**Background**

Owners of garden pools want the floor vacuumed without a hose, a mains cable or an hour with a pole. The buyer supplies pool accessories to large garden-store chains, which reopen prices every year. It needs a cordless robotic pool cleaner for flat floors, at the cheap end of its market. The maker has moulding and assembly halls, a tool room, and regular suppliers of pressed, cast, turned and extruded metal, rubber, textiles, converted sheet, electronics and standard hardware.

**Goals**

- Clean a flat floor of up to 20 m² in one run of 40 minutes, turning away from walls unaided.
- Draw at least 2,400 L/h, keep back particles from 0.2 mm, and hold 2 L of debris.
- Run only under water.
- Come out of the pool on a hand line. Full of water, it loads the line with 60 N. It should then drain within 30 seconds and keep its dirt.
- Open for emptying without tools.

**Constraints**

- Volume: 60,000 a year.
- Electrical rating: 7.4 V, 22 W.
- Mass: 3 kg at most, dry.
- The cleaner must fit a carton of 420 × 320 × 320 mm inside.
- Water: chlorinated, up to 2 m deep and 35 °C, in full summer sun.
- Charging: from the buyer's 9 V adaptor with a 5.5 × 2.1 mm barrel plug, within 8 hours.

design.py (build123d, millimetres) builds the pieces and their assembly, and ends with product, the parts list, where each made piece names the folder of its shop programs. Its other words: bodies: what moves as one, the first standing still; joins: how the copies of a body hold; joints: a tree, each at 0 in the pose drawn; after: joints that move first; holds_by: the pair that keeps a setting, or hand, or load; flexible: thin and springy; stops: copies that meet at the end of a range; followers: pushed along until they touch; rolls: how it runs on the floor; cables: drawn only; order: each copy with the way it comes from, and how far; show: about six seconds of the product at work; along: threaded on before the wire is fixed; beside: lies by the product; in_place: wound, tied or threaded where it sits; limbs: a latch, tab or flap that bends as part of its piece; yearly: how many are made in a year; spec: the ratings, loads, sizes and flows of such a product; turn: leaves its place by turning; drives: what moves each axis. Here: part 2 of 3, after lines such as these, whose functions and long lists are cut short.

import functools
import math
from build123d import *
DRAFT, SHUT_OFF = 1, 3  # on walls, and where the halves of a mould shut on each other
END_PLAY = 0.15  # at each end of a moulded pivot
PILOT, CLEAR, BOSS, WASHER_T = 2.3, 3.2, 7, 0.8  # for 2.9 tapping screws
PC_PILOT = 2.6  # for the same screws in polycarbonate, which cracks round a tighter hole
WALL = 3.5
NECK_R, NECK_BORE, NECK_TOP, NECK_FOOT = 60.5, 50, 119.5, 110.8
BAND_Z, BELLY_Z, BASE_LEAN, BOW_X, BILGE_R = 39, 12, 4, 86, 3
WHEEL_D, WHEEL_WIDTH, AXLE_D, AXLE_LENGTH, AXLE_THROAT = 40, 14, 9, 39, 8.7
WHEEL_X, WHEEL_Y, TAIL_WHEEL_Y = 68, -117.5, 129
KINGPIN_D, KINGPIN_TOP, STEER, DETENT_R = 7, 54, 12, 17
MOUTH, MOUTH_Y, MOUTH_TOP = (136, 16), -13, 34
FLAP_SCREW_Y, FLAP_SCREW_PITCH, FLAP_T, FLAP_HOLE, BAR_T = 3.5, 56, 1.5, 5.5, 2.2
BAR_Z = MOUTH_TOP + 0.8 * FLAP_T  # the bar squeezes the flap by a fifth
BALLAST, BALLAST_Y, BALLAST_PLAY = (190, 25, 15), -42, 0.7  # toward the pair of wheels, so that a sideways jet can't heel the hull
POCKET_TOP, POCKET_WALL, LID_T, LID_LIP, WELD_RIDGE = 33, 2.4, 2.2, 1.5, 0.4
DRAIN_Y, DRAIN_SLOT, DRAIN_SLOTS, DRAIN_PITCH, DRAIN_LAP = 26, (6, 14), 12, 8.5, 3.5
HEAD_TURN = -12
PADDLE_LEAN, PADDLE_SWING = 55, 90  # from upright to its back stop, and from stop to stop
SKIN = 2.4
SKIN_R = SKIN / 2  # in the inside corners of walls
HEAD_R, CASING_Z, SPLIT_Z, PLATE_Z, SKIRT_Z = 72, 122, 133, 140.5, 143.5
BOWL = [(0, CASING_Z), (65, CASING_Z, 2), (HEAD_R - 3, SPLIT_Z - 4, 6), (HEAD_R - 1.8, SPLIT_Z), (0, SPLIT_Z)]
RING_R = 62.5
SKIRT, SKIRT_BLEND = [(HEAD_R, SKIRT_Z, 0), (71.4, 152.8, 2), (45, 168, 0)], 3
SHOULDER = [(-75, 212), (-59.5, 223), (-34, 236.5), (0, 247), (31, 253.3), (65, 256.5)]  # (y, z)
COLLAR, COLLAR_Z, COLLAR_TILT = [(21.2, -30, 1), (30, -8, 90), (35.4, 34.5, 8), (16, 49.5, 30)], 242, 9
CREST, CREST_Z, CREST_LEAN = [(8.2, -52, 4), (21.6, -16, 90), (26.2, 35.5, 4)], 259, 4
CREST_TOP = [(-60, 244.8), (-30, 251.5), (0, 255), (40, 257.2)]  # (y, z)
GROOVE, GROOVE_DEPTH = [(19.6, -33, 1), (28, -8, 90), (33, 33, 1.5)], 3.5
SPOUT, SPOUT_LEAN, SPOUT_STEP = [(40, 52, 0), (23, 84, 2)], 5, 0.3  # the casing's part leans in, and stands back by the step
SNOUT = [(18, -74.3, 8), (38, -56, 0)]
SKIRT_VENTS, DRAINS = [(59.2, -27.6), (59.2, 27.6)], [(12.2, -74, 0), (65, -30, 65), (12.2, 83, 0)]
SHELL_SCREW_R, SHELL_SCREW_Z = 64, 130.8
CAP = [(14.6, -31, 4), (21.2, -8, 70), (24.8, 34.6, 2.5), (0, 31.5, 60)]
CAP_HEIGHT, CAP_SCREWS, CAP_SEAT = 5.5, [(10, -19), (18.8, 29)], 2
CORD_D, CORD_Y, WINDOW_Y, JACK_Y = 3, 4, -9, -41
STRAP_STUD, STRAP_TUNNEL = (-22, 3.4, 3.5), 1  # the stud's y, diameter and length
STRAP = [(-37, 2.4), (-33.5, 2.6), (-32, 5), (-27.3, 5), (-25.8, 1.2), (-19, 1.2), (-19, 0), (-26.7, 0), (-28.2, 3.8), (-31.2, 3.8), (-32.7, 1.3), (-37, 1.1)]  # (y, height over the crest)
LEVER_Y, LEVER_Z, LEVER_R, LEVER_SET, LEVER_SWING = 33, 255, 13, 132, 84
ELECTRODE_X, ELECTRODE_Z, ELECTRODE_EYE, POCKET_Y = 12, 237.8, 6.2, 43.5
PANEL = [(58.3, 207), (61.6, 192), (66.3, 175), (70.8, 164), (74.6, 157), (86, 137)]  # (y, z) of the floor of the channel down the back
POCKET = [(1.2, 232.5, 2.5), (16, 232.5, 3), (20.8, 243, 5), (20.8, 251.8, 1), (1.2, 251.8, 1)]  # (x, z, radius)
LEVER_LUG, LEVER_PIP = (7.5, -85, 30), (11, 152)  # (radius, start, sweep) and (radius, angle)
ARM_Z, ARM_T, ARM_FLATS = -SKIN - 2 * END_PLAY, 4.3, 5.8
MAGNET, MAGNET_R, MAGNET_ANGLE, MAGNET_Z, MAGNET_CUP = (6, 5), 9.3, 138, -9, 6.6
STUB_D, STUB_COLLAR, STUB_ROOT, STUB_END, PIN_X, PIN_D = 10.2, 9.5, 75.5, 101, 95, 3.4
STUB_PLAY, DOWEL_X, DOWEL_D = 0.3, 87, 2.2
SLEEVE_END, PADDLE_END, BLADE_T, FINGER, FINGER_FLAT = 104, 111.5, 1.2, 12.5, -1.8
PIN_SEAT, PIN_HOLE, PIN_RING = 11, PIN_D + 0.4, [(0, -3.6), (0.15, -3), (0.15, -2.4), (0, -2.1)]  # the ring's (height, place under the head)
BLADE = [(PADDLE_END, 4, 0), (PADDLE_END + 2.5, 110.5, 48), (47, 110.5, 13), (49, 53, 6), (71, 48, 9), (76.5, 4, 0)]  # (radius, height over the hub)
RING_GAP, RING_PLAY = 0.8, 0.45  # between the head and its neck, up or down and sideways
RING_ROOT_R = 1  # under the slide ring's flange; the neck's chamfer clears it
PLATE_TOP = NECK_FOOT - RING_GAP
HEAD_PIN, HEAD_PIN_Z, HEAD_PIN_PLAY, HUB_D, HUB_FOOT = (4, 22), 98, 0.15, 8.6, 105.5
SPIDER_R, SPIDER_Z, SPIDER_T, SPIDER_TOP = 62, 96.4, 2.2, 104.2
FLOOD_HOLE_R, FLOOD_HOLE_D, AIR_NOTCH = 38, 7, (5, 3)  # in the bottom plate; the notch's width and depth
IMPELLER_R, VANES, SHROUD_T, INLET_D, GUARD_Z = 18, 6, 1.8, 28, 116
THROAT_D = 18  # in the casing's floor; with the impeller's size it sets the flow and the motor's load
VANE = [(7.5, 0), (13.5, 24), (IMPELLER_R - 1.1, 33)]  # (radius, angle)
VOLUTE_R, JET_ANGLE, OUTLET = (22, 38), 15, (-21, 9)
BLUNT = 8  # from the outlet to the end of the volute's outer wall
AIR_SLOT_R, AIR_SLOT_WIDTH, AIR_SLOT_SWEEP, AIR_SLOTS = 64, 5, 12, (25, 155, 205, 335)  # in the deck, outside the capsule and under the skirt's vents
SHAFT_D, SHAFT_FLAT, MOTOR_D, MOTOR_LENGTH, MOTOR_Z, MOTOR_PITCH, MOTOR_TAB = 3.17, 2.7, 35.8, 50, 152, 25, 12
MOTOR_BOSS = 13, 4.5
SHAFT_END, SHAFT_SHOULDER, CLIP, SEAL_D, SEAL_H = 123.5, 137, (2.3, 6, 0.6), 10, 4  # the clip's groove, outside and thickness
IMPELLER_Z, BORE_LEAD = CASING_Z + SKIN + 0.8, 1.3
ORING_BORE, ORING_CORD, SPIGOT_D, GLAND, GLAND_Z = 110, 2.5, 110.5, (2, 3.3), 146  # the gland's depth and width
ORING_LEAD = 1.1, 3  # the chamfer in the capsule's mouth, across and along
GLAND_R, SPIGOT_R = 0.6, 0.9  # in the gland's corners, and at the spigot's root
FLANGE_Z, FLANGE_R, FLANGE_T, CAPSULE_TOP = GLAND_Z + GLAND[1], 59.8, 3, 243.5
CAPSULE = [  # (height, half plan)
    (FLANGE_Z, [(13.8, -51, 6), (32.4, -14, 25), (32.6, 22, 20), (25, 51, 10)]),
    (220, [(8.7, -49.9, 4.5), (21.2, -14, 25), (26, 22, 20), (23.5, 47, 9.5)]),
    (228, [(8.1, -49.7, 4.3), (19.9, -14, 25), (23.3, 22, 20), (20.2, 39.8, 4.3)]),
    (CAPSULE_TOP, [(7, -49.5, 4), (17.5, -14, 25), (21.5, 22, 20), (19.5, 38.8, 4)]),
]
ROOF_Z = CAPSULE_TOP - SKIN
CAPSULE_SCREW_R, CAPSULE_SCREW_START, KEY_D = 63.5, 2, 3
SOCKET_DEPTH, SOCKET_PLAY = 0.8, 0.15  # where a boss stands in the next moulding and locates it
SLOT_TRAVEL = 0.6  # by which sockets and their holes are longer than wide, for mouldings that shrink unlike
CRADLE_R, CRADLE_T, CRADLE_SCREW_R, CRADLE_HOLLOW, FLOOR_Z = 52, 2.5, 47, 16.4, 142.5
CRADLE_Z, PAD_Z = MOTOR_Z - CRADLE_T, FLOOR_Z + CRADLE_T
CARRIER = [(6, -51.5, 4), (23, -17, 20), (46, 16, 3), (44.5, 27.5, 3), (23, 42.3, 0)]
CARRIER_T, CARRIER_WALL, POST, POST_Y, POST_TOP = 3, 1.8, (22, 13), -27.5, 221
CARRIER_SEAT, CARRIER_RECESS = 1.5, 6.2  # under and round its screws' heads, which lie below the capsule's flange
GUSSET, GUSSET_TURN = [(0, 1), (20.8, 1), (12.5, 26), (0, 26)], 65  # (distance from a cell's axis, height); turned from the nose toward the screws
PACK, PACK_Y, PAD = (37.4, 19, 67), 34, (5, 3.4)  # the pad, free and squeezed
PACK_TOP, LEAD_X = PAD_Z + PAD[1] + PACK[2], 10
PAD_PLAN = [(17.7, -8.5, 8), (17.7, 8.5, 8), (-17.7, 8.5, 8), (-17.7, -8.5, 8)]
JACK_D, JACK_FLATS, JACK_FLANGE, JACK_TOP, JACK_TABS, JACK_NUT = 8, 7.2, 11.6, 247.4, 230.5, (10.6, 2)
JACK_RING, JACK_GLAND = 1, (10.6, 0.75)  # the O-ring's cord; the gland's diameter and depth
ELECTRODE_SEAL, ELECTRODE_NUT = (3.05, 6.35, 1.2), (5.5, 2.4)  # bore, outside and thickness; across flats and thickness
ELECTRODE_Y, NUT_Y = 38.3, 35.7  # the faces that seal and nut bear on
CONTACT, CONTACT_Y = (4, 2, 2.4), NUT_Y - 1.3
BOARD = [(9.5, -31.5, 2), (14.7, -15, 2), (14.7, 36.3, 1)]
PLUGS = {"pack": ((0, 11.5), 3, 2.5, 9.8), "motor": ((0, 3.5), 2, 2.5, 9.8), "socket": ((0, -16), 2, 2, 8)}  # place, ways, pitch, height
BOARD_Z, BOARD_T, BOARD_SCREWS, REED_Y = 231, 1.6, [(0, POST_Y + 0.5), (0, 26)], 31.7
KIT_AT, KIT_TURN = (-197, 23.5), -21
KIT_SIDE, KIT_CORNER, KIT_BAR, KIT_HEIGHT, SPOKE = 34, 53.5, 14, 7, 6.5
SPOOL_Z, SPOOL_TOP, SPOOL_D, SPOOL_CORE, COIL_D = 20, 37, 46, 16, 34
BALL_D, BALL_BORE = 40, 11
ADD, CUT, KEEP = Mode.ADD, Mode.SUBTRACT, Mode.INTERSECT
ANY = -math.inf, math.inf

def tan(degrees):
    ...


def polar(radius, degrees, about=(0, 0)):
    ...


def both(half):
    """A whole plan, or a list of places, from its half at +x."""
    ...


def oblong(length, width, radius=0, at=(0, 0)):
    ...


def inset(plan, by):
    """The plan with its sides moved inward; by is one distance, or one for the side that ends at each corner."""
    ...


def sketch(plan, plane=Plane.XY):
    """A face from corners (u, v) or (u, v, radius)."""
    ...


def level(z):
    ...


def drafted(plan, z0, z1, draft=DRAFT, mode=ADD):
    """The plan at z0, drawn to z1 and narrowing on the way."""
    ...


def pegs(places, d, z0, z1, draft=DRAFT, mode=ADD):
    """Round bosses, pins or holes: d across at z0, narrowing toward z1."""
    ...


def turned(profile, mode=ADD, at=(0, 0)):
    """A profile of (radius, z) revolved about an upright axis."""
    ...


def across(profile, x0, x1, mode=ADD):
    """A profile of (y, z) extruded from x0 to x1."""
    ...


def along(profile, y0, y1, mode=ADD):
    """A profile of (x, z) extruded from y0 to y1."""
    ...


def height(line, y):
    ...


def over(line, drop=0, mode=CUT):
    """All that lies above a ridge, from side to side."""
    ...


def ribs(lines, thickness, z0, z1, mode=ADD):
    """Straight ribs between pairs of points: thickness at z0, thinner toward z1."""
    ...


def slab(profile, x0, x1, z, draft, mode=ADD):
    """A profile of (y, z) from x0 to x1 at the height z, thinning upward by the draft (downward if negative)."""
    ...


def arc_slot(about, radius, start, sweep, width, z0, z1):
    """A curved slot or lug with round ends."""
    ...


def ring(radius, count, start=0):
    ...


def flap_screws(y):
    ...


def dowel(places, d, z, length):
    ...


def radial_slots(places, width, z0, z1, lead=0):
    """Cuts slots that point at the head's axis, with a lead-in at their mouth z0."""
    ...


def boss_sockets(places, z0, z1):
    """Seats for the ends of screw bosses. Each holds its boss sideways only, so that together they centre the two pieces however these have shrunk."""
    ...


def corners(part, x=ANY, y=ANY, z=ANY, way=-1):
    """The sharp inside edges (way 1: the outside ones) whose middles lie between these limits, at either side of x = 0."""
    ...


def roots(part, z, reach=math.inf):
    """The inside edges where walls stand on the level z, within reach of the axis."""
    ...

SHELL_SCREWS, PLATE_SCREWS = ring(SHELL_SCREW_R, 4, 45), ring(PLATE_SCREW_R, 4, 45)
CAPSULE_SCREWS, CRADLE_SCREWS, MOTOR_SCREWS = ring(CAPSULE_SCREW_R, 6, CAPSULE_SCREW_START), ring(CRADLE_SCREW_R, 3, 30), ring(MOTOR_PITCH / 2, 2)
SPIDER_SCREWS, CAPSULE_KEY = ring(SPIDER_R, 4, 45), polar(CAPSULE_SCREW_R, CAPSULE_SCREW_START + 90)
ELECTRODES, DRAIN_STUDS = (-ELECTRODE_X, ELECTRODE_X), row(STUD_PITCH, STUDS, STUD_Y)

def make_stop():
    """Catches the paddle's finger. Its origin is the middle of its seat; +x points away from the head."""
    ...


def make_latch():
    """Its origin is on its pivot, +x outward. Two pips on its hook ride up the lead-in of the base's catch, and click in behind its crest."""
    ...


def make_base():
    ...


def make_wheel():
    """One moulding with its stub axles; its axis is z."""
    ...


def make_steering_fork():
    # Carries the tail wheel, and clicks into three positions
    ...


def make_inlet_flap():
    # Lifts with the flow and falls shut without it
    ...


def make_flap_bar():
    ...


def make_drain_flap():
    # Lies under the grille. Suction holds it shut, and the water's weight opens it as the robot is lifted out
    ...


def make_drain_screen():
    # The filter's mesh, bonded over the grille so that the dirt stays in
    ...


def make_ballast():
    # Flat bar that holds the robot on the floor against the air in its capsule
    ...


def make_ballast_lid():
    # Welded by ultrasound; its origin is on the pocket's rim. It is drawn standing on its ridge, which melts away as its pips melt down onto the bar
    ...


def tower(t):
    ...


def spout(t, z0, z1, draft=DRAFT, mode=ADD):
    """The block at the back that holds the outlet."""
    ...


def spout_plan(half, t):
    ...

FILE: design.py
def spout_room(t, floor, draft):
    """The hollow in that block, from the split to its floor."""
    with BuildPart() as room:
        drafted(spout_plan(SPOUT, t), SPLIT_Z, floor, draft)
        fillet(corners(room, z=(floor, floor), way=1), SKIN_R)
    add(room.part)


@functools.cache
def head_form(t):
    """The head's shell as one solid, t under the skin."""
    with BuildPart() as body:
        add(tower(t))
        over(SHOULDER, t * 1.08)
        if not t:
            fillet(body.edges(Select.NEW), 1.3)
            with BuildPart():
                loft([sketch(inset(both(COLLAR), by), collar_plane(rise)) for by, rise in ((6.5, -1.2), (0, 0), (0.6, 14))], ruled=True)
                over(SHOULDER, -0.3)
        with BuildPart(mode=CUT):
            drafted(inset(both(GROOVE), -t), 225, 258, -DRAFT)
            over(SHOULDER, GROOVE_DEPTH + t, KEEP)
            drafted(oblong(42, 20, 0, (0, GROOVE[-1][1])), 225, 258, 0, CUT)
        with BuildPart() as crest:
            drafted(inset(both(CREST), t), CREST_Z, 215, -CREST_LEAN)
            over(CREST_TOP, t)
            if t in (0, SKIN):
                fillet(max(crest.faces(), key=lambda f: f.center().Z).edges(), SKIN_R)
        turned(inset([(0, SKIRT_Z - 5, 0), (HEAD_R + 0.3, SKIRT_Z - 5, 0), *SKIRT[1:], (0, SKIRT[-1][1], 0)], [0, 0, t, t, 0]))
        if not t:
            fillet([e for e in body.edges(Select.NEW) if e.center().Z > SKIRT[1][1] - 0.8], SKIRT_BLEND)
        split(bisect_by=level(SKIRT_Z - bool(t)), keep=Keep.TOP)
        if t == SKIN:
            # The inside corners under the gutter and under the nose's shoulder
            for x, y, z in (((25, 30), (-10, 34), (235, 249)), (ANY, (-65, JACK_Y), (215, 230))):
                fillet(corners(body, x, y, z, way=1), SKIN_R)
    return body.part


def collar_plane(rise=0):
    return Plane((0, 0, COLLAR_Z + rise), (1, 0, 0), (0, -tan(COLLAR_TILT), 1))


def pocket_wall(t):
    """Takes the electrodes' pockets, grown by t, out of the shell's hollow."""
    (x0, z0, _), (x1, z1, _) = POCKET[1:3]
    outline = both([(x0 + t * 0.7, z0 - t), (3 * x1 - 2 * x0 + t, 3 * z1 - 2 * z0)])
    loft([sketch(outline, Plane((0, y, 0), (1, 0, 0), (0, -1, -lean))) for y, lean in ((POCKET_Y - t + z0 * tan(DRAFT), tan(DRAFT)), (70, 0))], ruled=True, mode=CUT)


def back_panel(t):
    """Cuts the channel down the back, grown by t."""
    with BuildPart(mode=Mode.PRIVATE) as channel:
        along(both([(11.5 + t, 149 - t, 3), (13 + t / 2, 212, 0)]), 50, 90)
        over([(y - t * 1.08, z) for y, z in PANEL], mode=KEEP)
    add(channel.part, mode=CUT)


def back_drain(mode):
    along(oblong(10, 3.4, 1.6, (0, 155.5)), 70, 90, mode)


def shell_drains():
    """Notches in the skirt's edge."""
    with Locations(*[Location((x, y, SKIRT_Z), (0, 0, math.copysign(turn, x))) for x, y, turn in both(DRAINS)]):
        Box(5, 9, 3.6)


def electrode_channels():
    # Inside the shell; the heads of the electrodes' screws slide up them
    for x in ELECTRODES:
        drafted(oblong(ELECTRODE_EYE + 1.6, 4, 0, (x, POCKET_Y - 3.1)), POCKET[0][1] - SKIN - 1, ELECTRODE_Z + 4, 0.6)


def make_shell():
    """The head's outer cover. It floods; the capsule inside it stays dry."""
    with BuildPart() as shell:
        add(head_form(0))
        pegs([(0, LEVER_Y)], 2 * LEVER_R + 3, LEVER_Z, LEVER_Z - SKIN, 0)
        # The snout
        loft([sketch(inset(both(SNOUT), by), level(z)) for by, z in ((0, SKIRT_Z), (0.1, 147), (5, 150.5))], ruled=True)
        back_panel(0)
        with BuildPart(mode=CUT):
            add(head_form(SKIN))
            pocket_wall(SKIN)
            back_panel(SKIN)
            # Bosses, the lever's seat and the wall behind the notch
            pegs(SHELL_SCREWS, BOSS, SKIRT_Z, 165, -DRAFT, CUT)
            for x, y in both(CAP_SCREWS):
                pegs([(x, y)], BOSS - 0.3, height(CREST_TOP, y) - 7.6, CREST_Z, -DRAFT, CUT)
            pegs([(0, LEVER_Y)], 2 * LEVER_R + 3, CREST_Z, LEVER_Z - SKIN, 0, CUT)
            drafted(oblong(9, 9, 0, (0, -58.5)), 228, 213.5, mode=CUT)
        pegs(SHELL_SCREWS, BOSS, SKIRT_Z, SKIRT_Z - SOCKET_DEPTH, 0)
        with BuildPart(mode=CUT):
            pegs(SHELL_SCREWS, PILOT, SKIRT_Z - SOCKET_DEPTH, SKIRT_Z + 9, 0.5)
            pegs(both(CAP_SCREWS), PILOT, 258, 244, 0.2)
            pegs(both(SKIRT_VENTS), 2.6, 162, 148, 0)
            shell_drains()
            # Pockets with holes that leave the electrodes' screws free, and the drain under them
            for s in (1, -1):
                loft([sketch([(s * x, z, r) for x, z, r in inset(POCKET, by)], Plane.XZ.offset(-POCKET_Y - y)) for by, y in ((1.8, 0), (0, 6), (0, 12))], ruled=True)
                with Locations((s * ELECTRODE_X, POCKET_Y, ELECTRODE_Z)):
                    Cylinder(ELECTRODE_EYE / 2, 8, rotation=(90, 0, 0))
            electrode_channels()
            back_drain(ADD)
            # The notch in the nose and two grooves for a fingernail under the plug
            with BuildPart():
                along(both([(2.4, 215.5, 2), (2.9, 227, 0)]), -67, -55)
                across([(-67, 215), (-60, 215), (-55.5, 227), (-67, 227)], -4, 4, KEEP)
            for x in (-2.4, 2.4):
                drafted(oblong(2, 3, 0.6, (x, -53.4)), 248, 242.5, 2)
            # Socket, the strap's stud, lamps, cord's knot and switch lever
            for y, d in ((JACK_Y, JACK_NUT[0] + 0.6), (STRAP_STUD[0], STRAP_STUD[1] + 0.2), (WINDOW_Y, 4), (CORD_Y, 9)):
                pegs([(0, y)], d, 258, 244.5, 0)
            drafted(oblong(30, 12, 3, (0, LEVER_Y)), 245, LEVER_Z - SKIN)
            pegs([(0, LEVER_Y)], KINGPIN_D + 0.3, LEVER_Z + 1, LEVER_Z - 3, 0)
            pegs([(0, LEVER_Y)], 2 * LEVER_R + 1.2, LEVER_Z, 260, -DRAFT)
            arc_slot((0, LEVER_Y), LEVER_LUG[0], LEVER_SET + LEVER_LUG[1] - LEVER_SWING, LEVER_LUG[2] + LEVER_SWING, 3.3, LEVER_Z - 1.4, LEVER_Z)
            pegs([polar(LEVER_PIP[0], LEVER_SET + LEVER_PIP[1] - a, (0, LEVER_Y)) for a in (0, LEVER_SWING)], 1.9, LEVER_Z, LEVER_Z - 0.8, 45)
    return shell.part


def cap_seat(y):
    return round(height(CREST_TOP, y) + CAP_SEAT, 1)


def make_cap():
    with BuildPart() as cap:
        drafted(both(CAP), 250, 266, 1.5)
        over(CREST_TOP, -CAP_HEIGHT)
        fillet(max(cap.faces(), key=lambda f: f.center().Z).edges(), 1.2)
        with BuildPart(mode=CUT):
            drafted(inset(both(CAP), 1.9), 249, 266, 1.5)
            over(CREST_TOP, 2 - CAP_HEIGHT)
            pegs(both(CAP_SCREWS), 9.6, 266, 248, 0.5, CUT)
            drafted(oblong(10, 32, 0, (0, -17)), 266, 248, 0.5, CUT)
            # A seat for the cord's knot, and ribs that take its pull to the sides and the screws
            pegs([(0, CORD_Y)], 9, 266, 248, 0.5, CUT)
            ribs([((0, CORD_Y), end) for end in both([(26, CORD_Y), CAP_SCREWS[1]])], 1.9, 266, 248, CUT)
        over(CREST_TOP, 0, KEEP)
        with BuildPart(mode=CUT):
            for x, y in both(CAP_SCREWS):
                pegs([(x, y)], 6.4, cap_seat(y), 266, -DRAFT)
            pegs(both(CAP_SCREWS), CLEAR, 248, 266, 0)
            pegs([(0, CORD_Y)], CORD_D + 1.4, 248, 266, 0)
            # The channel with the lamp's window, and the tunnel that holds the plug's strap
            with BuildPart():
                drafted(oblong(6.2, 31, 0, (0, -18.5)), 250, 266, -DRAFT)
                over(CREST_TOP, -3, KEEP)
            drafted(oblong(3, 10, 1.4, (0, WINDOW_Y)), 248, 266, 0)
            drafted(oblong(6.6, 7, 0, (0, -29)), 248, 266, 0)
            with BuildPart():
                drafted(oblong(6.6, 8, 0, (0, -22)), 248, 266, 0)
                over(CREST_TOP, -STRAP_TUNNEL)
            pegs([(0, LEVER_Y)], 2 * LEVER_R + 1.2, 254, LEVER_Z + 5)
    return cap.part


def make_port_plug():
    """Shuts the charging socket; the cap squeezes its strap, and keeps the strap's stud in a hole of the shell."""
    with BuildPart() as plug:
        drafted(both([(2.5, -53.5, 1), (4, -51.5, 0), (8, -51.5, 3), (13.4, -35, 3)]), 244, 256)
        over(CREST_TOP, -2.6)
        fillet(max(plug.faces(), key=lambda f: f.center().Z).edges(), 0.8)
        over(CREST_TOP, 0, KEEP)
        across([(y, height(CREST_TOP, y) + z) for y, z in STRAP], -3, 3)
        y, d, length = STRAP_STUD
        pegs([(0, y)], d, height(CREST_TOP, y) + 0.6, height(CREST_TOP, y) - length)
        pegs([(0, JACK_Y)], 6.1, 250.5, JACK_TOP - 4, 0)
        pegs([(0, JACK_Y)], 2.4, JACK_TOP - 4, JACK_TOP + 1, 0, CUT)
    return plug.part


def lever_key(grow, mode):
    """The two flats at the end of the lever's shaft."""
    with BuildSketch(level(ARM_Z), mode=Mode.PRIVATE) as key:
        Circle(KINGPIN_D / 2 + grow)
        Rectangle(10, ARM_FLATS + 2 * grow, mode=KEEP)
    extrude(key.sketch, -ARM_T, mode=mode)


def make_switch_lever():
    """Its origin is on its seat, and the tab points along +x."""
    with BuildPart() as lever:
        turned([(0, 0), (LEVER_R, 0), (LEVER_R - 0.1, 4, 0.8), (0, 4)])
        with BuildPart() as tab:
            drafted(oblong(10, 3.6, 1.7, (LEVER_R + 2, 0)), 1, 264 - LEVER_Z, 1.5)
            fillet(tab.edges().group_by(Axis.Z)[-1], 1)
        # The shaft, the detent's spring tongue with its pip, and the lug that limits the turn
        pegs([(0, 0)], KINGPIN_D, 0, ARM_Z, 0)
        lever_key(0, ADD)
        pegs([(0, 0)], PILOT, ARM_Z - ARM_T, 2.4, 0.5, CUT)
        drafted(oblong(8, 17, 0, (-10.8, 4)), 1.6, 5, 0, CUT)
        drafted(oblong(8, 17, 0, (-10.8, 4)), 0, 0.2, 0, CUT)
        drafted(oblong(1, 17, 0, (-7.3, 4)), 0, 2, 0, CUT)
        pegs([polar(*LEVER_PIP)], 2.4, 0.2, -0.8, 45)
        arc_slot((0, 0), *LEVER_LUG, 3, -1.35, 0)
    return lever.part


def make_magnet_arm():
    # Swings the magnet over the capsule's lid, from beside the reed contact to one of its ends
    cup = polar(MAGNET_R, MAGNET_ANGLE)
    with BuildPart() as arm:
        with BuildSketch(level(ARM_Z)):
            SlotCenterPoint(polar(MAGNET_R / 2, MAGNET_ANGLE), cup, 10)
        extrude(amount=-ARM_T, taper=DRAFT)
        pegs([cup], MAGNET[0] + 3, ARM_Z, MAGNET_Z - 1.2)
        pegs([cup], MAGNET_CUP, ARM_Z, MAGNET_Z, 0.6, CUT)
        lever_key(0.1, CUT)
    return arm.part


def make_potting():
    # Epoxy that fills the cup round and over the magnet, and keeps the water from it. Its origin is on the cup's floor
    depth = ARM_Z - MAGNET_Z
    with BuildPart() as resin:
        pegs([(0, 0)], MAGNET_CUP, depth, 0, 0.6)
        pegs([(0, 0)], MAGNET[0], 0, MAGNET[1], 0, CUT)
    return resin.part

def stub(way):
    """Half of the paddle's stub axle, hollow, above (1) or below (-1) the split between deck and casing."""
    r, root = STUB_D / 2, HEAD_R - 9
    outside = [(-root, 0), (-root, STUB_COLLAR), (0.3 - STUB_ROOT, STUB_COLLAR), (-STUB_ROOT, r), (0.8 - STUB_END, r), (-STUB_END, r - 0.8), (-STUB_END, 0)]
    inside = [(-root, 0), (-root, STUB_COLLAR - SKIN), (2.3 - STUB_ROOT, STUB_COLLAR - SKIN), (2 - STUB_ROOT, r - 2), (2.2 - STUB_END, r - 2), (2 - STUB_END, 0)]
    bulkhead = [(-DOWEL_X - 2.5, 0), (-DOWEL_X - 2.6, r - 1), (2.6 - DOWEL_X, r - 1), (2.5 - DOWEL_X, 0)]
    for profile, mode in ((outside, ADD), (inside, CUT), (bulkhead, ADD)):
        revolve(sketch(profile, level(SPLIT_Z)), Axis((0, 0, SPLIT_Z), (way, 0, 0)), 180, mode=mode)
    # A dowel on the lower half stands in a slot of the upper one, and keeps the two in line
    if way < 0:
        dowel([(-DOWEL_X, 0)], DOWEL_D, SPLIT_Z, 2.5)
    else:
        radial_slots([(-DOWEL_X, 0)], DOWEL_D + SOCKET_PLAY, SPLIT_Z, SPLIT_Z + 3)
    # The window for the paddle's pin; its ends limit the swing
    first, last = -PADDLE_LEAN, PADDLE_SWING - PADDLE_LEAN
    fan = [Vector(polar(far, a)) + Vector(polar(PIN_D / 2, a + s * 90)) for a, s, far in ((first, -1, 0), (first, -1, 12), (last, 1, 12), (last, 1, 0))]
    across([(p.X, SPLIT_Z + p.Y) for p in fan], -PIN_X - PIN_D / 2 - 0.3, -PIN_X + PIN_D / 2 + 0.3, CUT)


def make_deck():
    """The pump's roof and the dry capsule's floor."""
    spigot, boss, housing = SPIGOT_D / 2, MOTOR_BOSS[0] / 2 + 0.05, CRADLE_Z - 0.3
    with BuildPart() as deck:
        turned([(0, SPLIT_Z), (HEAD_R - 1.2, SPLIT_Z), (HEAD_R - 0.2, SPLIT_Z + 2), (HEAD_R - 0.1, SKIRT_Z), (0, SKIRT_Z)])
        spout(0, SKIRT_Z, SPLIT_Z)
        loft([sketch(inset(both(SNOUT), by), level(z)) for by, z in ((0, SKIRT_Z), (0.1, PLATE_Z + 0.5), (4, PLATE_Z - 2))], ruled=True)
        stub(1)
        with BuildPart(mode=CUT):
            turned([(0, SPLIT_Z), (HEAD_R - 2.7, SPLIT_Z), (HEAD_R - 2.85, PLATE_Z, SKIN_R), (0, PLATE_Z)])
            spout_room(SKIN, PLATE_Z, DRAFT)
            drafted(oblong(OUTLET[1] - OUTLET[0], 12, 0, (sum(OUTLET) / 2, SPOUT[1][1])), SPLIT_Z, PLATE_Z)
        # The spigot for the O-ring, the housing that centres the motor on its seal, and bosses for blind holes
        step = spigot + GLAND[0] - 0.25
        turned([(0, SKIRT_Z), (step, SKIRT_Z), (step - 0.05, GLAND_Z), (spigot, GLAND_Z, GLAND_R), (spigot, FLANGE_Z - 0.5), (spigot - 0.3, FLANGE_Z - 0.2), (0, FLANGE_Z - 0.2)])
        fillet(roots(deck, SKIRT_Z, FLANGE_R), SPIGOT_R)
        # The floor is thin under the cradle, to pass its heat.
        turned([(0, FLOOR_Z), (spigot - 2.3, FLOOR_Z, SPIGOT_R), (spigot - 2.1, FLANGE_Z), (0, FLANGE_Z)], CUT)
        pegs([(0, 0)], MOTOR_BOSS[0] + 4.5, FLOOR_Z, housing)
        fillet(roots(deck, FLOOR_Z, spigot), SKIN_R)
        pegs(CAPSULE_SCREWS, BOSS, PLATE_Z, SKIRT_Z - 9.5)
        pegs(CRADLE_SCREWS, BOSS, PLATE_Z, FLOOR_Z - 11.5)
        dowel([CAPSULE_KEY], KEY_D, SKIRT_Z, 5)
        with BuildPart(mode=CUT):
            seat, floor = PLATE_Z + SEAL_H, MOTOR_Z - MOTOR_BOSS[1] - 0.4
            turned([(0, PLATE_Z), (SEAL_D / 2 + 0.4, PLATE_Z), (SEAL_D / 2, PLATE_Z + 0.6), (SEAL_D / 2, seat), (2.5, seat), (2.5, floor), (boss, floor), (boss, housing - 0.4), (boss + 0.4, housing), (0, housing)])
            pegs(CAPSULE_SCREWS, PILOT, SKIRT_Z, SKIRT_Z - 7.7, 0.5)
            pegs(CRADLE_SCREWS, PILOT, FLOOR_Z, FLOOR_Z - 9.7, 0.5)
        radial_slots(SHELL_SCREWS, CLEAR, PLATE_Z, SKIRT_Z)
        boss_sockets(SHELL_SCREWS, SKIRT_Z, SKIRT_Z - SOCKET_DEPTH)
        boss_sockets(SHELL_SCREWS, PLATE_Z, PLATE_Z + SOCKET_DEPTH)
        # Slots let the air out of the room round the volute, so that it floods and cools the floor
        with BuildPart(mode=CUT):
            for a in AIR_SLOTS:
                arc_slot((0, 0), AIR_SLOT_R, a - AIR_SLOT_SWEEP / 2, AIR_SLOT_SWEEP, AIR_SLOT_WIDTH, PLATE_Z, SKIRT_Z)
    return deck.part


def volute(grow, z):
    """The pump's passage: a spiral that opens clockwise into the outlet duct."""
    start = 180 - JET_ANGLE
    spiral = [Vector(*polar(VOLUTE_R[1] + grow - (VOLUTE_R[1] - VOLUTE_R[0]) * k / 10, start + (30 - grow / 2) * k), z) for k in range(11)]
    mouth = [Vector(x + s * grow + (6 - 2 * grow) * tan(JET_ANGLE), SPOUT[1][1] + 6 - 2 * grow, z) for x, s in ((OUTLET[1], 1), (OUTLET[0], -1))]
    return Face(Wire([*(Edge.make_three_point_arc(*spiral[k:k + 3]) for k in range(0, 10, 2)), *Wire.make_polygon([spiral[-1], *mouth, spiral[0]], close=False).edges()]))


def casing_drains(mode):
    with Locations(*[Location((*polar(65.4, a), CASING_Z + 1.5), (0, 0, a)) for a in (30, 150, 210, 270, 330)]):
        Box(2.4, 4, 7, mode=mode)


def make_pump_casing():
    floor = CASING_Z + SKIN
    with BuildPart() as casing:
        turned(BOWL)
        spout(SPOUT_STEP, SPLIT_Z, CASING_Z, SPOUT_LEAN)
        stub(-1)
        with BuildPart(mode=CUT):
            turned([(0, floor), (63.6, floor, SKIN_R), (HEAD_R - 5.3, SPLIT_Z - 3.3), (HEAD_R - 4.2, SPLIT_Z), (0, SPLIT_Z)])
            spout_room(SPOUT_STEP + SKIN, floor, SPOUT_LEAN)
        # The volute's wall
        with BuildPart() as wall:
            loft([volute(2.3, floor - 0.5), volute(2.1, PLATE_Z)], ruled=True)
            loft([volute(0, floor - 1), volute(0.2, PLATE_Z + 0.5)], ruled=True, mode=CUT)
            drafted(oblong(120, 200), floor, floor - 1, 0)
            fillet(roots(wall, floor), SKIN_R)
            # Its ends follow the hollow of the deck's spout.
            with BuildPart(mode=KEEP) as room:
                drafted(spout_plan([(30, -48, 0), (48, -20, 0), (48, 37, 0), SPOUT[1]], SPOUT_STEP + SKIN), floor - 1, PLATE_Z)
                fillet(room.edges().group_by(Axis.Z)[-1], SKIN_R)
            # The one that meets it at a slant stops short of a feather edge.
            drafted(oblong(2 * BLUNT, 2 * BLUNT, 0, (OUTLET[0], SPOUT[1][1])), SPLIT_Z, PLATE_Z + 1, -0.6, CUT)
        drafted(oblong(OUTLET[1] - OUTLET[0] - 0.6, 9.6, 0, (sum(OUTLET) / 2, SPOUT[1][1])), floor, PLATE_Z + 1, -0.6, CUT)
        middle = sum(OUTLET) / 2
        ribs([((middle - 30 * tan(JET_ANGLE), 52), (middle - 0.3, SPOUT[1][1] - 1.6))], 2.2, floor, PLATE_Z)
        with BuildPart():
            pegs(SHELL_SCREWS, 10.4, floor - 1, SPLIT_Z)
            turned([(r - 0.5 * bool(r), z) for r, z, *_ in BOWL], KEEP)
        pegs(SHELL_SCREWS, BOSS, PLATE_Z + SOCKET_DEPTH, SPLIT_Z, -0.6)
        pegs(PLATE_SCREWS, BOSS, PLATE_TOP, CASING_Z, -0.6)
        fillet(roots(casing, CASING_Z, NECK_BORE), SKIN_R / 2)
        with BuildPart(mode=CUT):
            pegs(SHELL_SCREWS, 6.4, CASING_Z, SHELL_SCREW_Z)
            pegs(SHELL_SCREWS, CLEAR + 0.2, PLATE_Z + SOCKET_DEPTH, SHELL_SCREW_Z, 0.6)
            pegs(PLATE_SCREWS, PILOT, PLATE_TOP, CASING_Z - 0.5, 0.5)
            pegs([(0, 0)], THROAT_D, CASING_Z, floor, 0)
            casing_drains(ADD)
    return casing.part


def make_slide_ring():
    """Lines the neck. The head runs just clear of it, so that little water is drawn past, and bears on it only under a knock."""
    bore, foot, top = NECK_BORE - 2.6, NECK_FOOT + 0.3, CASING_Z - RING_GAP
    with BuildPart() as part:
        turned([(bore, foot + 0.4), (bore + 0.4, foot), (NECK_BORE - 0.7, foot), (NECK_BORE - 0.2, foot + 0.8), (NECK_BORE - 0.1, NECK_TOP, RING_ROOT_R), (RING_R, NECK_TOP), (RING_R, top, 0.6),
                (bore + 0.1, top, RING_ROOT_R + top - NECK_TOP)])
    return part.part


def make_bottom_plate():
    # Keeps the head on the neck and leads the water into the pump. Its hub hangs over the pivot pin like a thimble:
    # the pump's suction bears on a pip 2 across, and the jet's push on the pin's side
    top, journal, eye = PLATE_TOP, NECK_BORE - 2.6 - RING_PLAY, INLET_D / 2
    hub, bore, tip = HUB_D / 2, (HEAD_PIN[0] + HEAD_PIN_PLAY) / 2, HEAD_PIN_Z + HEAD_PIN[1]
    with BuildPart() as plate:
        turned([(eye + 2, top - SKIN), (NECK_BORE + 5, top - SKIN), (NECK_BORE + 5, top), (journal, top, SKIN_R), (journal - 0.2, CASING_Z - 0.7), (journal - 0.7, CASING_Z), (journal - 2.1, CASING_Z),
                (journal - 2.3, top, SKIN_R), (eye + 2.6, top, SKIN_R), (eye + 2, CASING_Z), (eye + 0.1, CASING_Z), (eye, GUARD_Z), (eye + 0.3, top - 0.7)])
        # The hub's spokes also keep fingers from the impeller.
        ribs([(polar(hub - 1, a), polar(eye + 1.2, a)) for a in range(0, 360, 90)], 1.8, GUARD_Z, top - 0.5)
        turned([(0, HUB_FOOT), (hub - 0.3, HUB_FOOT), (hub, GUARD_Z), (hub - 0.2, CASING_Z + 0.3, 1.5), (0, CASING_Z + 0.3)])
        turned([(0, HUB_FOOT), (bore + 0.5, HUB_FOOT), (bore, HUB_FOOT + 0.5), (bore, tip + 0.4), (1.5, tip + 0.4), (1, tip), (0, tip)], CUT)
        pegs(PLATE_SCREWS, BOSS + 3.6 + SLOT_TRAVEL, top, top + 2)
        boss_sockets(PLATE_SCREWS, top + 2, top)
        radial_slots(PLATE_SCREWS, CLEAR, top - SKIN, top)
        # Its hollow floods and drains by holes in the floor; the pump draws the air out through two notches in the eye's rim
        pegs(ring(FLOOD_HOLE_R, 4), FLOOD_HOLE_D, top, top - SKIN, DRAFT, CUT)
        for at in ring(eye + 1, 2):
            drafted(oblong(2 * SKIN, AIR_NOTCH[0], 0, at), CASING_Z - AIR_NOTCH[1], CASING_Z, -DRAFT, CUT)
    return plate.part


def make_spider():
    # Screwed under the neck, and moulded round the pin on which the head turns. Its arms stand edge-on to the water
    seat = SPIDER_Z + SPIDER_T
    arm = [(0, SPIDER_Z), (SPIDER_R - 4, SPIDER_Z), (SPIDER_R - 4.6, seat + 2), (SPIDER_R - 12, SPIDER_TOP), (0, SPIDER_TOP)]
    with BuildPart() as spider:
        with BuildPart(mode=Mode.PRIVATE) as one:
            slab(arm, -1.6, 1.6, SPIDER_Z, DRAFT)
            drafted(both([(1, INLET_D / 2, 0), (4.5, INLET_D, 0), (4.5, SPIDER_R, 0)]), SPIDER_Z, seat)
        with PolarLocations(0, len(SPIDER_SCREWS), 45):
            add(one.part)
        pegs([(0, 0)], HUB_D + 0.6, SPIDER_Z, SPIDER_TOP)
        pegs(SPIDER_SCREWS, BOSS + 4, SPIDER_Z, seat + 2)
        boss_sockets(SPIDER_SCREWS, seat + 2, seat)
        radial_slots(SPIDER_SCREWS, CLEAR, SPIDER_Z, seat)
        with Locations((0, 0, HEAD_PIN_Z)):
            add(make_head_pin(), mode=CUT)
    return spider.part


def make_impeller():
    # Turns clockwise seen from above; the shaft's flat drives it, and it sits between the flat's shoulder and a clip
    top, foot = PLATE_Z - 0.8, IMPELLER_Z
    with BuildPart() as impeller:
        turned([(0, foot), (3.1, foot), (3.5, foot + 1.5), (3.7, top - SHROUD_T), (IMPELLER_R, top - SHROUD_T), (IMPELLER_R, top), (0, top)])
        with BuildSketch(level(top - 1)):
            with PolarLocations(0, VANES):
                add(Face(Edge.make_three_point_arc(*(polar(*p) for p in VANE)).offset_2d(1)))
        extrude(amount=foot - top + 1, taper=DRAFT)
        with BuildPart(mode=CUT):
            pegs([(0, 0)], SHAFT_D - 0.03, top, foot, 0)
            drafted(oblong(2, 4, 0, (SHAFT_FLAT - SHAFT_D / 2 + 1, 0)), foot, top, 0, CUT)
            # The lead-in
            pegs([(0, 0)], SHAFT_D + 0.3, SHAFT_SHOULDER - 0.1, SHAFT_SHOULDER - BORE_LEAD, 25)
            pegs([(0, 0)], SHAFT_D + 0.3, top, SHAFT_SHOULDER - 0.1)
    return impeller.part


def capsule_form(t, mode=ADD):
    drops = [bool(t), 0.4 * t, 0.4 * t, t]
    with BuildPart() as form:
        loft([sketch(inset(both(plan), t), level(z - drop)) for (z, plan), drop in zip(CAPSULE, drops)], ruled=True)
        fillet(form.edges().group_by(Axis.Z)[-1], SKIN_R if t else 2.3)
    add(form.part, mode=mode)


def electrode_holes(mode):
    """The two holes in the capsule's back, each with a spot face for its seal."""
    hole, spot = CLEAR / 2, ELECTRODE_SEAL[1] / 2 + 0.15
    for x in ELECTRODES:
        profile = [(0, NUT_Y - 0.5), (hole, NUT_Y - 0.5), (hole, ELECTRODE_Y), (spot, ELECTRODE_Y), (spot, ELECTRODE_Y + 12), (0, ELECTRODE_Y + 12)]
        revolve(sketch([(x + r, y) for r, y in profile], level(ELECTRODE_Z)), Axis((x, 0, ELECTRODE_Z), (0, 1, 0)), mode=mode)


def jack_barrel(grow, z0, z1, at=(0, 0), mode=ADD):
    """The socket's threaded barrel, whose two flats keep it from turning."""
    with BuildSketch(Plane((*at, z0)), mode=Mode.PRIVATE) as barrel:
        Circle(JACK_D / 2 + grow)
        Rectangle(JACK_FLATS + 2 * grow, 2 * JACK_D, mode=KEEP)
    extrude(barrel.sketch, z1 - z0, mode=mode)


def make_capsule():
    # The dry housing, clear so that the lamps shine through
    bore, top, under = SPIGOT_D / 2 + GLAND[0], FLANGE_Z + FLANGE_T, ELECTRODE_Z - 2.6
    lugs = [*range(CAPSULE_SCREW_START, 360, 60), CAPSULE_SCREW_START + 90]
    with BuildPart() as capsule:
        capsule_form(0)
        # The flange's skirt slides over the O-ring, so that neither screws nor water pressure change its squeeze.
        turned([(0, FLANGE_Z), (bore - 0.03, FLANGE_Z, GLAND_R), (bore, SKIRT_Z + ORING_LEAD[1]), (bore + ORING_LEAD[0], SKIRT_Z), (FLANGE_R, SKIRT_Z), (FLANGE_R - 0.15, top, 1), (0, top)])
        fillet(roots(capsule, top), SKIN_R)
        pegs([*CAPSULE_SCREWS, CAPSULE_KEY], BOSS, SKIRT_Z, SKIRT_Z + FLANGE_T)
        ribs([(polar(FLANGE_R - 1, a), polar(CAPSULE_SCREW_R - 0.8, a)) for a in lugs], 6.4, SKIRT_Z, SKIRT_Z + FLANGE_T)
        ribs([(polar(28, a), polar(50, a)) for a in (-25, 0, 25, 155, 180, 205)], 1.8, top - 1, top + 5)
        capsule_form(SKIN, CUT)
        for x in ELECTRODES:
            # A pad for the electrode's nut, between two cheeks that keep it from turning
            with BuildPart():
                drafted(oblong(ELECTRODE_NUT[0] + 2.8, 5.5, 0, (x, NUT_Y - 0.25)), ROOF_Z + 0.5, under, 0.6)
                drafted(oblong(ELECTRODE_NUT[0] + 0.1, 4, 0, (x, NUT_Y - 2)), ROOF_Z + 0.5, under, 0, CUT)
        electrode_holes(CUT)
        with BuildPart(mode=CUT):
            pegs([*CAPSULE_SCREWS, CAPSULE_KEY], CLEAR, SKIRT_Z, SKIRT_Z + FLANGE_T, 0)
            jack_barrel(0.1, ROOF_Z, CAPSULE_TOP, (0, JACK_Y))
            pegs([(0, JACK_Y)], JACK_GLAND[0], ROOF_Z, ROOF_Z + JACK_GLAND[1], 0)
            pegs([(0, JACK_Y)], JACK_FLANGE + 0.3, ROOF_Z, ROOF_Z - SKIN_R, -DRAFT)
    return capsule.part


def make_cradle():
    # Carries the motor (RS-540 face: two M3 holes 25 apart, boss 13). Its disc lies on the deck in thermal paste,
    # gives it the motor's heat for the water to take, and backs it against the water's pressure
    hat = CRADLE_HOLLOW + CRADLE_T
    with BuildPart() as cradle:
        turned([(0, FLOOR_Z), (CRADLE_R, FLOOR_Z), (CRADLE_R - 0.2, PAD_Z, 0.5), (hat, PAD_Z, 1), (hat - 0.3, MOTOR_Z, 0.6), (0, MOTOR_Z)])
        with BuildPart(mode=CUT):
            turned([(0, FLOOR_Z), (CRADLE_HOLLOW + 0.5, FLOOR_Z), (CRADLE_HOLLOW, CRADLE_Z, 0.9), (0, CRADLE_Z)])
            pegs([(0, 0)], MOTOR_BOSS[0] + 0.5, CRADLE_Z, MOTOR_Z, -6)
            pegs(MOTOR_SCREWS, CLEAR + 0.1, CRADLE_Z, MOTOR_Z, -6)
            pegs(CRADLE_SCREWS, CLEAR + 0.3, FLOOR_Z, PAD_Z, -6)
            # A flat for the gate
            drafted(oblong(2, 30, 0, (CRADLE_R, 0)), FLOOR_Z, PAD_Z, -2.5)
    return cradle.part


def carrier_towers(t, mode=ADD):
    """The hood over the pack and the post in the nose, t under their skins."""
    foot, hood = PAD_Z - bool(t), inset(oblong(*PACK[:2], PACK[1] / 2 - 0.1, (0, PACK_Y)), t - CARRIER_WALL - 0.3)
    post = inset(oblong(*POST, 4.5, (0, POST_Y)), t)
    for plan, z0, z1, draft in ((hood, PACK_TOP + CARRIER_WALL - t, foot, -DRAFT), (post, foot, POST_TOP - t, DRAFT)):
        with BuildPart() as body:
            drafted(plan, z0, z1, draft)
            if t:
                fillet(body.edges().group_by(Axis.Z)[-1], CARRIER_WALL / 2)
        add(body.part, mode=mode)


def hood_window():
    """Opens the hood's back. Its edge leans, for the mould's halves shut on it."""
    y, top = CARRIER[-1][1], PACK_TOP + CARRIER_WALL + 1
    across([(y, PAD_Z), (PACK_Y + 20, PAD_Z), (PACK_Y + 20, top), (y - (top - PAD_Z) * tan(SHUT_OFF), top)], -30, 30, CUT)


def make_carrier():
    # Screwed down with the cradle. It carries the board in the open, and its hood holds the pack on its pad, shields it from the motor,
    # and leaves its back bare to the capsule's cool wall
    roof, hat, foot = PACK_TOP + CARRIER_WALL, CRADLE_HOLLOW + CRADLE_T, PAD_Z + CARRIER_T
    with BuildPart() as carrier:
        carrier_towers(0)
        drafted(both([*CARRIER, (CARRIER[-1][0], PACK_Y + 18, 0)]), PAD_Z, foot)
        # Two gussets take the pad's push from the hood to the screws, so that the board stays under the electrodes' nuts.
        with BuildPart(mode=Mode.PRIVATE) as gusset:
            slab([(-y, PAD_Z + z) for y, z in GUSSET], -CARRIER_WALL / 2, CARRIER_WALL / 2, PAD_Z, 0.6)
        with Locations(*[Location((s * (PACK[0] - PACK[1]) / 2, PACK_Y, 0), (0, 0, s * GUSSET_TURN)) for s in (1, -1)]):
            add(gusset.part)
        fillet(roots(carrier, foot), CARRIER_WALL / 2)
        hood_window()
        for at, z in zip(BOARD_SCREWS, (POST_TOP, roof)):
            pegs([at], BOSS - 0.6, BOARD_Z, z - 0.5, -0.6)
            pegs([at], PC_PILOT, BOARD_Z, z + 0.5, 0.5, CUT)
        carrier_towers(CARRIER_WALL, CUT)
        with BuildPart(mode=CUT):
            # It is centred on the cradle's hat. The pack's plug passes a window in the roof.
            turned([(0, PAD_Z), (hat + 1.2, PAD_Z), (hat + 0.15, PAD_Z + 1.5), (hat + 0.1, foot), (0, foot)])
            drafted(oblong(9.5, 6, 1, (LEAD_X, PACK_Y - 1.5)), PACK_TOP, roof, -DRAFT)
            pegs(CRADLE_SCREWS, CLEAR, PAD_Z, foot, 0)
            pegs(CRADLE_SCREWS, CARRIER_RECESS, PAD_Z + CARRIER_SEAT, foot, -DRAFT)
    return carrier.part


def make_pack_pad():
    with BuildPart() as pad:
        extrude(sketch(PAD_PLAN), PAD[0])
    return pad.part


def make_board():
    with BuildPart() as board:
        extrude(sketch(both(BOARD)), BOARD_T)
        pegs(BOARD_SCREWS, CLEAR, 0, BOARD_T, 0, CUT)
    return board.part


def make_paddle():
    """Upright, about the x axis. The finger at the sleeve's end points to +y, and swings down as the blade leans back.
    The blade is thin enough to fold away under a knock."""
    root, flat = STUB_ROOT + 0.3, FINGER_FLAT
    with BuildPart() as paddle:
        revolve(sketch([(-root, 0), (-root, 10, 0.5), (-84, 10, 0.5), (-84, 8.2), (0.4 - SLEEVE_END, 8), (-SLEEVE_END, 0)]), Axis.X)
        with BuildPart():
            revolve(sketch([(1 - SLEEVE_END, 0), (1 - SLEEVE_END, 7.8), (0.4 - PADDLE_END, 7.7, 0.6), (-PADDLE_END, 0)]), Axis.X)
            across([(-9, flat + 0.2), (0, flat), (9, flat + 0.2), (9, 9), (-9, 9)], -PADDLE_END - 1, -100, KEEP)
        with BuildPart():
            across([(0, flat + 0.05), (FINGER, flat + 0.3, 1.2), (FINGER - 1, flat + 3.2, 1.5), (0, flat + 4.2)], -PADDLE_END, -SLEEVE_END)
            drafted([(0.2 - PADDLE_END, -1, 0), (-SLEEVE_END - 0.3, -1, 0), (-SLEEVE_END - 0.6, FINGER + 1, 0), (0.7 - PADDLE_END, FINGER + 1, 0)], -5, 5, 0, KEEP)
        extrude(sketch([(-x, z, r) for x, z, r in BLADE], Plane.XZ), BLADE_T / 2, both=True)
        with Locations(Location((-PIN_X, 6, 0), (-90, 0, 0))):
            Cone(4, 3.9, PIN_SEAT - 6, align=(Align.CENTER, Align.CENTER, Align.MIN))
        with BuildPart(mode=CUT):
            bore = STUB_D / 2 + STUB_PLAY
            revolve(sketch([(-root, 0), (-root, bore + 0.8), (-root - 0.6, bore + 0.25), (-STUB_END - 0.5, bore), (-STUB_END - 0.5, 0)]), Axis.X)
            with BuildPart():
                revolve(sketch([(-STUB_END, 0), (-STUB_END, bore - 0.1), (2 - PADDLE_END, bore - 0.25), (2 - PADDLE_END, 0)]), Axis.X)
                along([(-STUB_END + 1, flat + 2.2), (-PADDLE_END, flat + 2.4), (-PADDLE_END, 9), (-STUB_END + 1, 9)], -9, 9, KEEP)
            hole = [(0, -9), (PIN_HOLE / 2, -9), *((PIN_HOLE / 2 + r, z) for r, z in PIN_RING), (PIN_HOLE / 2, -0.4), (PIN_HOLE / 2 + 0.4, 0), (0, 0)]
            revolve(sketch([(r - PIN_X, PIN_SEAT + y) for r, y in hole]), Axis((-PIN_X, 0, 0), (0, 1, 0)))
    return paddle.part


def make_paddle_pin():
    """Pressed into the sleeve until its ring sits in the groove; its tip runs in the stub's window. Its origin is under its head."""
    tip, body = PIN_D / 2, PIN_HOLE / 2 + 0.05
    with BuildPart() as pin:
        turned([(0, -8.6), (tip - 0.3, -8.6), (tip, -8.3), (tip, -5.4), (body, -5), *((body + r, z) for r, z in PIN_RING), (body, 0), (3.7, 0), (3.6, 1.8, 1), (0, 1.8)])
    return pin.part


# ---- Retrieval kit
def triangle(t):
    """The handle's outline, with its corners cut off."""
    half = (2 * KIT_SIDE - KIT_CORNER) / math.sqrt(3)
    corners = [(*polar(half, a + s * 90, polar(KIT_CORNER, a)), 2) for a in (90, 210, 330) for s in (-1, 1)]
    return inset(corners, t)


def handle_frame(t, mode):
    loft([sketch(triangle(by + t), level(z)) for by, z in ((0, -bool(t)), (0.5, 3.5 - 0.7 * t), (8 - 0.6 * t, KIT_HEIGHT + 1 - t))], ruled=True, mode=mode)


def make_handle():
    """The triangular handle, with the core of the cord's spool."""
    core = SPOOL_CORE / 2
    with BuildPart() as handle:
        handle_frame(0, ADD)
        handle_frame(2.2, CUT)
        drafted([(*polar(2 * (KIT_SIDE - KIT_BAR), a), 1.5) for a in (90, 210, 330)], 4, KIT_HEIGHT + 2, 0, CUT)
        turned([(core - 2, SPOOL_Z - 2.4), (COIL_D / 2, SPOOL_Z - 2.4), (COIL_D / 2, SPOOL_Z), (core + 0.2, SPOOL_Z), (core, SPOOL_TOP), (core - 1.8, SPOOL_TOP)])
        with BuildPart(mode=Mode.PRIVATE) as spoke:
            slab([(core - 1, SPOOL_Z - 4.4), (24, SPOOL_Z - 5.6, 14), (34.5, 3.6), (43.8, 3.6), (44, KIT_HEIGHT - 0.5), (40, KIT_HEIGHT - 0.5), (27, SPOOL_Z - 1.8, 16), (15, SPOOL_Z - 0.1), (core - 1, SPOOL_Z - 0.1)], -SPOKE / 2, SPOKE / 2, SPOOL_Z, 1)
        with PolarLocations(0, 3):
            add(spoke.part)
    return handle.part


def make_spool_flange():
    """Welded onto the core; the cord is jammed in one of its two slits. Its origin is on the core's end."""
    with BuildPart() as flange:
        turned([(SPOOL_CORE / 2 - 3.6, -4), (SPOOL_CORE / 2 - 2, -4), (SPOOL_CORE / 2 - 1.85, 0), (SPOOL_D / 2, 0), (SPOOL_D / 2, 2.6, 0.8), (SPOOL_CORE / 2 - 3.5, 2.6)])
        for s in (1, -1):
            drafted([(s * x, s * y, 0) for x, y in ((11, -0.6), (SPOOL_D / 2 + 1, -2), (SPOOL_D / 2 + 1, 2), (11, 0.6))], 0, 3, 0, CUT)
    return flange.part


def make_cord_coil():
    """The cord that isn't paid out, as it lies on the spool."""
    turns, outer = int((SPOOL_TOP - SPOOL_Z) / CORD_D), COIL_D / 2
    with BuildPart() as coil:
        turned([(SPOOL_CORE / 2 + 0.2, 0), (outer - CORD_D / 2, 0), (outer - CORD_D / 2, turns * 3.3), (SPOOL_CORE / 2 + 0.2, turns * 3.3)])
        with Locations(*[(0, 0, (k + 0.5) * 3.3) for k in range(turns)]):
            Torus(outer - CORD_D / 2 - 0.1, CORD_D / 2)
    return coil.part


def make_float():
    """A ball of closed-cell foam, threaded on the cord; a knot sits in the wide end of its hole."""
    r, bore = BALL_D / 2, BALL_BORE / 2
    with BuildPart() as ball:
        Sphere(r)
        turned([(0, -r), (CORD_D, -r), (CORD_D - 0.4, 0), (bore - 0.2, r - 7.5), (bore, r), (0, r)], CUT)
    return ball.part


# ---- Bought parts
def pan_screw(d, length, head, point):
    with BuildPart() as screw:
        turned([(0, -length), (d / 2 - point * 0.5, -length), (d / 2, point - length), (d / 2, 0), (head / 2, 0), (head / 2, 1.3), (head / 3, 2.4), (0, 2.4)])
        with Locations((0, 0, 2.4)):
            Box(2.8, 0.7, 2.4, mode=CUT)
            Box(0.7, 2.8, 2.4, mode=CUT)
    return screw.part


def make_screw():
    return pan_screw(2.9, 9.5, 5.5, 2.3)


def make_cradle_screw():
    return pan_screw(2.9, 13, 5.5, 2.3)


def make_long_screw():
    return pan_screw(2.9, 19, 5.5, 2.3)


def make_motor_screw():
    return pan_screw(3, 6, 5.6, 0.4)


def make_electrode_screw():
    """Its head is the water electrode."""
    return pan_screw(3, 8, 5.6, 0.4)


def make_electrode_seal():
    """A bonded seal, as it is when tight."""
    bore, outside, thickness = ELECTRODE_SEAL
    with BuildPart() as seal:
        turned([(bore / 2, 0), (outside / 2, 0), (outside / 2, thickness), (bore / 2, thickness)])
    return seal.part


def make_electrode_nut():
    flats, thickness = ELECTRODE_NUT
    with BuildPart() as nut:
        with BuildSketch():
            RegularPolygon(flats / 2, 6, major_radius=False)
            Circle(1.5, mode=CUT)
        extrude(amount=thickness)
    return nut.part


def make_contact():
    """A spring finger on the board. The electrode's nut presses it down as the capsule is shut."""
    (length, width, top), t = CONTACT, 0.15
    a, b = -length / 2, length / 2
    with BuildPart() as contact:
        along([(a, 0), (b, 0, 0.9), (b, top, 0.9), (a, top), (a, top - t), (b - t, top - t, 0.9 - t), (b - t, t, 0.9 - t), (a, t)], -width / 2, width / 2)
    return contact.part


def make_head_pin():
    with BuildPart() as pin:
        pegs([(0, 0)], HEAD_PIN[0], 0, HEAD_PIN[1], 0)
        chamfer(pin.edges().filter_by(GeomType.CIRCLE), 0.4)
    return pin.part

def make_clip():
    """DIN 6799; it is open toward +x."""
    with BuildPart() as clip:
        turned([(CLIP[0] / 2, 0), (CLIP[1] / 2, 0), (CLIP[1] / 2, CLIP[2]), (CLIP[0] / 2, CLIP[2])])
        drafted(oblong(CLIP[1], 1.94, 0, (CLIP[1] / 2, 0)), 0, CLIP[2], 0, CUT)
    return clip.part


def make_washer():
    with BuildPart() as washer:
        turned([(1.6, 0), (4.5, 0), (4.5, WASHER_T), (1.6, WASHER_T)])
    return washer.part


def make_o_ring():
    with BuildPart() as seal:
        Torus((ORING_BORE + ORING_CORD) / 2, ORING_CORD / 2)
    return seal.part


def make_shaft_seal():
    """Its open side faces the water; the impeller keeps it in its bore."""
    lip, outside = SHAFT_D / 2 - 0.15, SEAL_D / 2 + 0.15
    with BuildPart() as seal:
        turned([(outside - 1.1, 0), (outside, 0), (outside, SEAL_H - 0.4), (outside - 0.4, SEAL_H), (lip + 0.6, SEAL_H), (lip, 1.6), (lip, 1.2), (lip + 0.4, 0.6), (lip + 1.4, 0.6), (lip + 1.4, 2.8), (outside - 1.1, 2.8)])
    return seal.part


def make_motor_can():
    """Its origin is on the mounting face, and the shaft points down."""
    r, bore, boss = MOTOR_D / 2, SHAFT_D / 2 + 0.03, MOTOR_BOSS[0] / 2
    with BuildPart() as can:
        turned([(bore, -MOTOR_BOSS[1]), (boss, -MOTOR_BOSS[1]), (boss, 0), (r, 0, 1), (r, MOTOR_LENGTH, 1), (boss, MOTOR_LENGTH), (boss, MOTOR_LENGTH + 4), (bore, MOTOR_LENGTH + 4),
                (bore, MOTOR_LENGTH - 4), (12, MOTOR_LENGTH - 4), (12, 7), (bore, 7)])
        pegs(MOTOR_SCREWS, 3, 0, 5, 0, CUT)
        for x in (-MOTOR_TAB, MOTOR_TAB):
            drafted(oblong(0.5, 4, 0, (x, 0)), MOTOR_LENGTH, MOTOR_LENGTH + 5, 0)
    return can.part


def make_motor_rotor():
    r, end, groove = SHAFT_D / 2, SHAFT_END - MOTOR_Z, IMPELLER_Z - MOTOR_Z
    with BuildPart() as rotor:
        turned([(0, end), (r - 0.3, end), (r, end + 0.3), (r, 7.1), (4, 7.1), (4, 10), (11.5, 10), (11.5, 36), (4, 36), (4, MOTOR_LENGTH - 4.1), (r, MOTOR_LENGTH - 4.1), (r, MOTOR_LENGTH + 4), (0, MOTOR_LENGTH + 4)])
        drafted(oblong(2, 4, 0, (SHAFT_FLAT - r + 1, 0)), end, SHAFT_SHOULDER - MOTOR_Z, 0, CUT)
        turned([(CLIP[0] / 2, groove - CLIP[2] - 0.05), (r + 1, groove - CLIP[2] - 0.05), (r + 1, groove), (CLIP[0] / 2, groove)], CUT)
    return rotor.part


def make_pack():
    """Two 18650 cells and their protection board in a sleeve."""
    with BuildPart() as pack:
        with BuildSketch():
            SlotOverall(*PACK[:2])
        extrude(amount=PACK[2])
        fillet(pack.edges().filter_by(Plane.XY), 0.8)
    return pack.part


def make_socket():
    """Takes a 5.5 x 2.1 barrel plug. It goes in from inside with its lead; its origin is on its flange."""
    top, tabs = JACK_TOP - ROOF_Z, JACK_TABS - ROOF_Z
    with BuildPart() as socket:
        turned([(0, tabs + 3), (4, tabs + 3), (4, -1.5), (JACK_FLANGE / 2, -1.5), (JACK_FLANGE / 2, 0), (JACK_D / 2, 0), (JACK_D / 2, JACK_GLAND[1]), (0, JACK_GLAND[1])])
        jack_barrel(0, JACK_GLAND[1], top)
        turned([(0, top - 2.5), (1, top - 2.5), (1, top - 9.5), (2.8, top - 9.5), (2.8, top), (0, top)], CUT)
        for x in (-2, 2):
            drafted(oblong(0.4, 2, 0, (x, 0)), tabs + 3, tabs, 0)
    return socket.part


def make_socket_ring():
    with BuildPart() as seal:
        Torus((JACK_D + JACK_RING) / 2, JACK_RING / 2)
    return seal.part


def make_socket_nut():
    with BuildPart() as nut:
        turned([(JACK_D / 2, 0), (JACK_NUT[0] / 2, 0), (JACK_NUT[0] / 2, JACK_NUT[1]), (JACK_D / 2, JACK_NUT[1])])
        drafted(oblong(JACK_NUT[0] + 1, 1.4), JACK_NUT[1] - 0.7, JACK_NUT[1], 0, CUT)
    return nut.part


def make_magnet():
    with BuildPart() as magnet:
        pegs([(0, 0)], MAGNET[0], 0, MAGNET[1], 0)
        chamfer(magnet.edges().filter_by(GeomType.CIRCLE), 0.2)
    return magnet.part


def connector(name):
    """A JST header with its keyed plug, hanging under the board. No two of them are alike."""
    _, ways, pitch, tall = PLUGS[name]
    with BuildPart() as plug:
        drafted(oblong(pitch * (ways + 0.96), 2.3 * pitch), 0, 2.8 - tall, 0)
        drafted(oblong(pitch * ways + 0.8, 1.64 * pitch), 2.8 - tall, -tall, 0)
    return plug.part


def make_pack_plug():
    return connector("pack")


def make_lead_plug():
    return connector("motor")


def make_socket_plug():
    return connector("socket")


def make_desiccant():
    with BuildPart() as bag:
        along(oblong(16, 5, 2, (0, 2.5)), -14, 14)
    return bag.part


# ---- Assembly
HEAD = Rot(0, 0, HEAD_TURN)
PADDLE = HEAD * Pos(0, 0, SPLIT_Z) * Rot(-PADDLE_LEAN, 0, 0)
LEVER = HEAD * Pos(0, LEVER_Y, LEVER_Z + END_PLAY) * Rot(0, 0, LEVER_SET)
KIT = Pos(*KIT_AT, 0) * Rot(0, 0, KIT_TURN)
FLIP, BACK = Rot(180, 0, 0), Rot(-90, 0, 0)
BALL_Z = SPOOL_TOP + 2.6 + math.sqrt((BALL_D / 2) ** 2 - (SPOOL_CORE / 2 - 3.5) ** 2)

if __name__ == "__main__":
    wheel, stop, latch = make_wheel(), make_stop(), make_latch()
    screw, cradle_screw, long_screw, motor_screw, washer = make_screw(), make_cradle_screw(), make_long_screw(), make_motor_screw(), make_washer()
    electrode_screw, electrode_seal, electrode_nut, contact = make_electrode_screw(), make_electrode_seal(), make_electrode_nut(), make_contact()
    assembly = Compound(children=[
        Location() * make_base(),  # Base-1
        Pos(0, BALLAST_Y, BELLY_Z + WALL) * make_ballast(),  # Ballast-1
        Pos(0, BALLAST_Y, POCKET_TOP) * make_ballast_lid(),  # Ballast lid-1
        Pos(0, DRAIN_Y, BELLY_Z + WALL) * make_drain_screen(),  # Drain screen-1
        Pos(0, 0, BELLY_Z) * make_drain_flap(),  # Drain flap-1
        Pos(0, FLAP_SCREW_Y, MOUTH_TOP) * make_inlet_flap(),  # Inlet flap-1
        Pos(0, FLAP_SCREW_Y, BAR_Z) * make_flap_bar(),  # Flap bar-1
        *[Pos(*p, BAR_Z + BAR_T) * screw for p in flap_screws(FLAP_SCREW_Y)],  # Flap screw
        Pos(-WHEEL_X, WHEEL_Y, WHEEL_D / 2) * Rot(0, 90, 0) * wheel,  # Wheel-1
        Pos(WHEEL_X, WHEEL_Y, WHEEL_D / 2) * Rot(0, -90, 0) * wheel,  # Wheel-2
        Pos(0, TAIL_WHEEL_Y, WHEEL_D / 2) * Rot(0, 90, 0) * wheel,  # Wheel-3
        Pos(0, TAIL_WHEEL_Y, 0) * make_steering_fork(),  # Steering fork-1
        Pos(0, TAIL_WHEEL_Y, KINGPIN_TOP) * washer,  # Washer-1
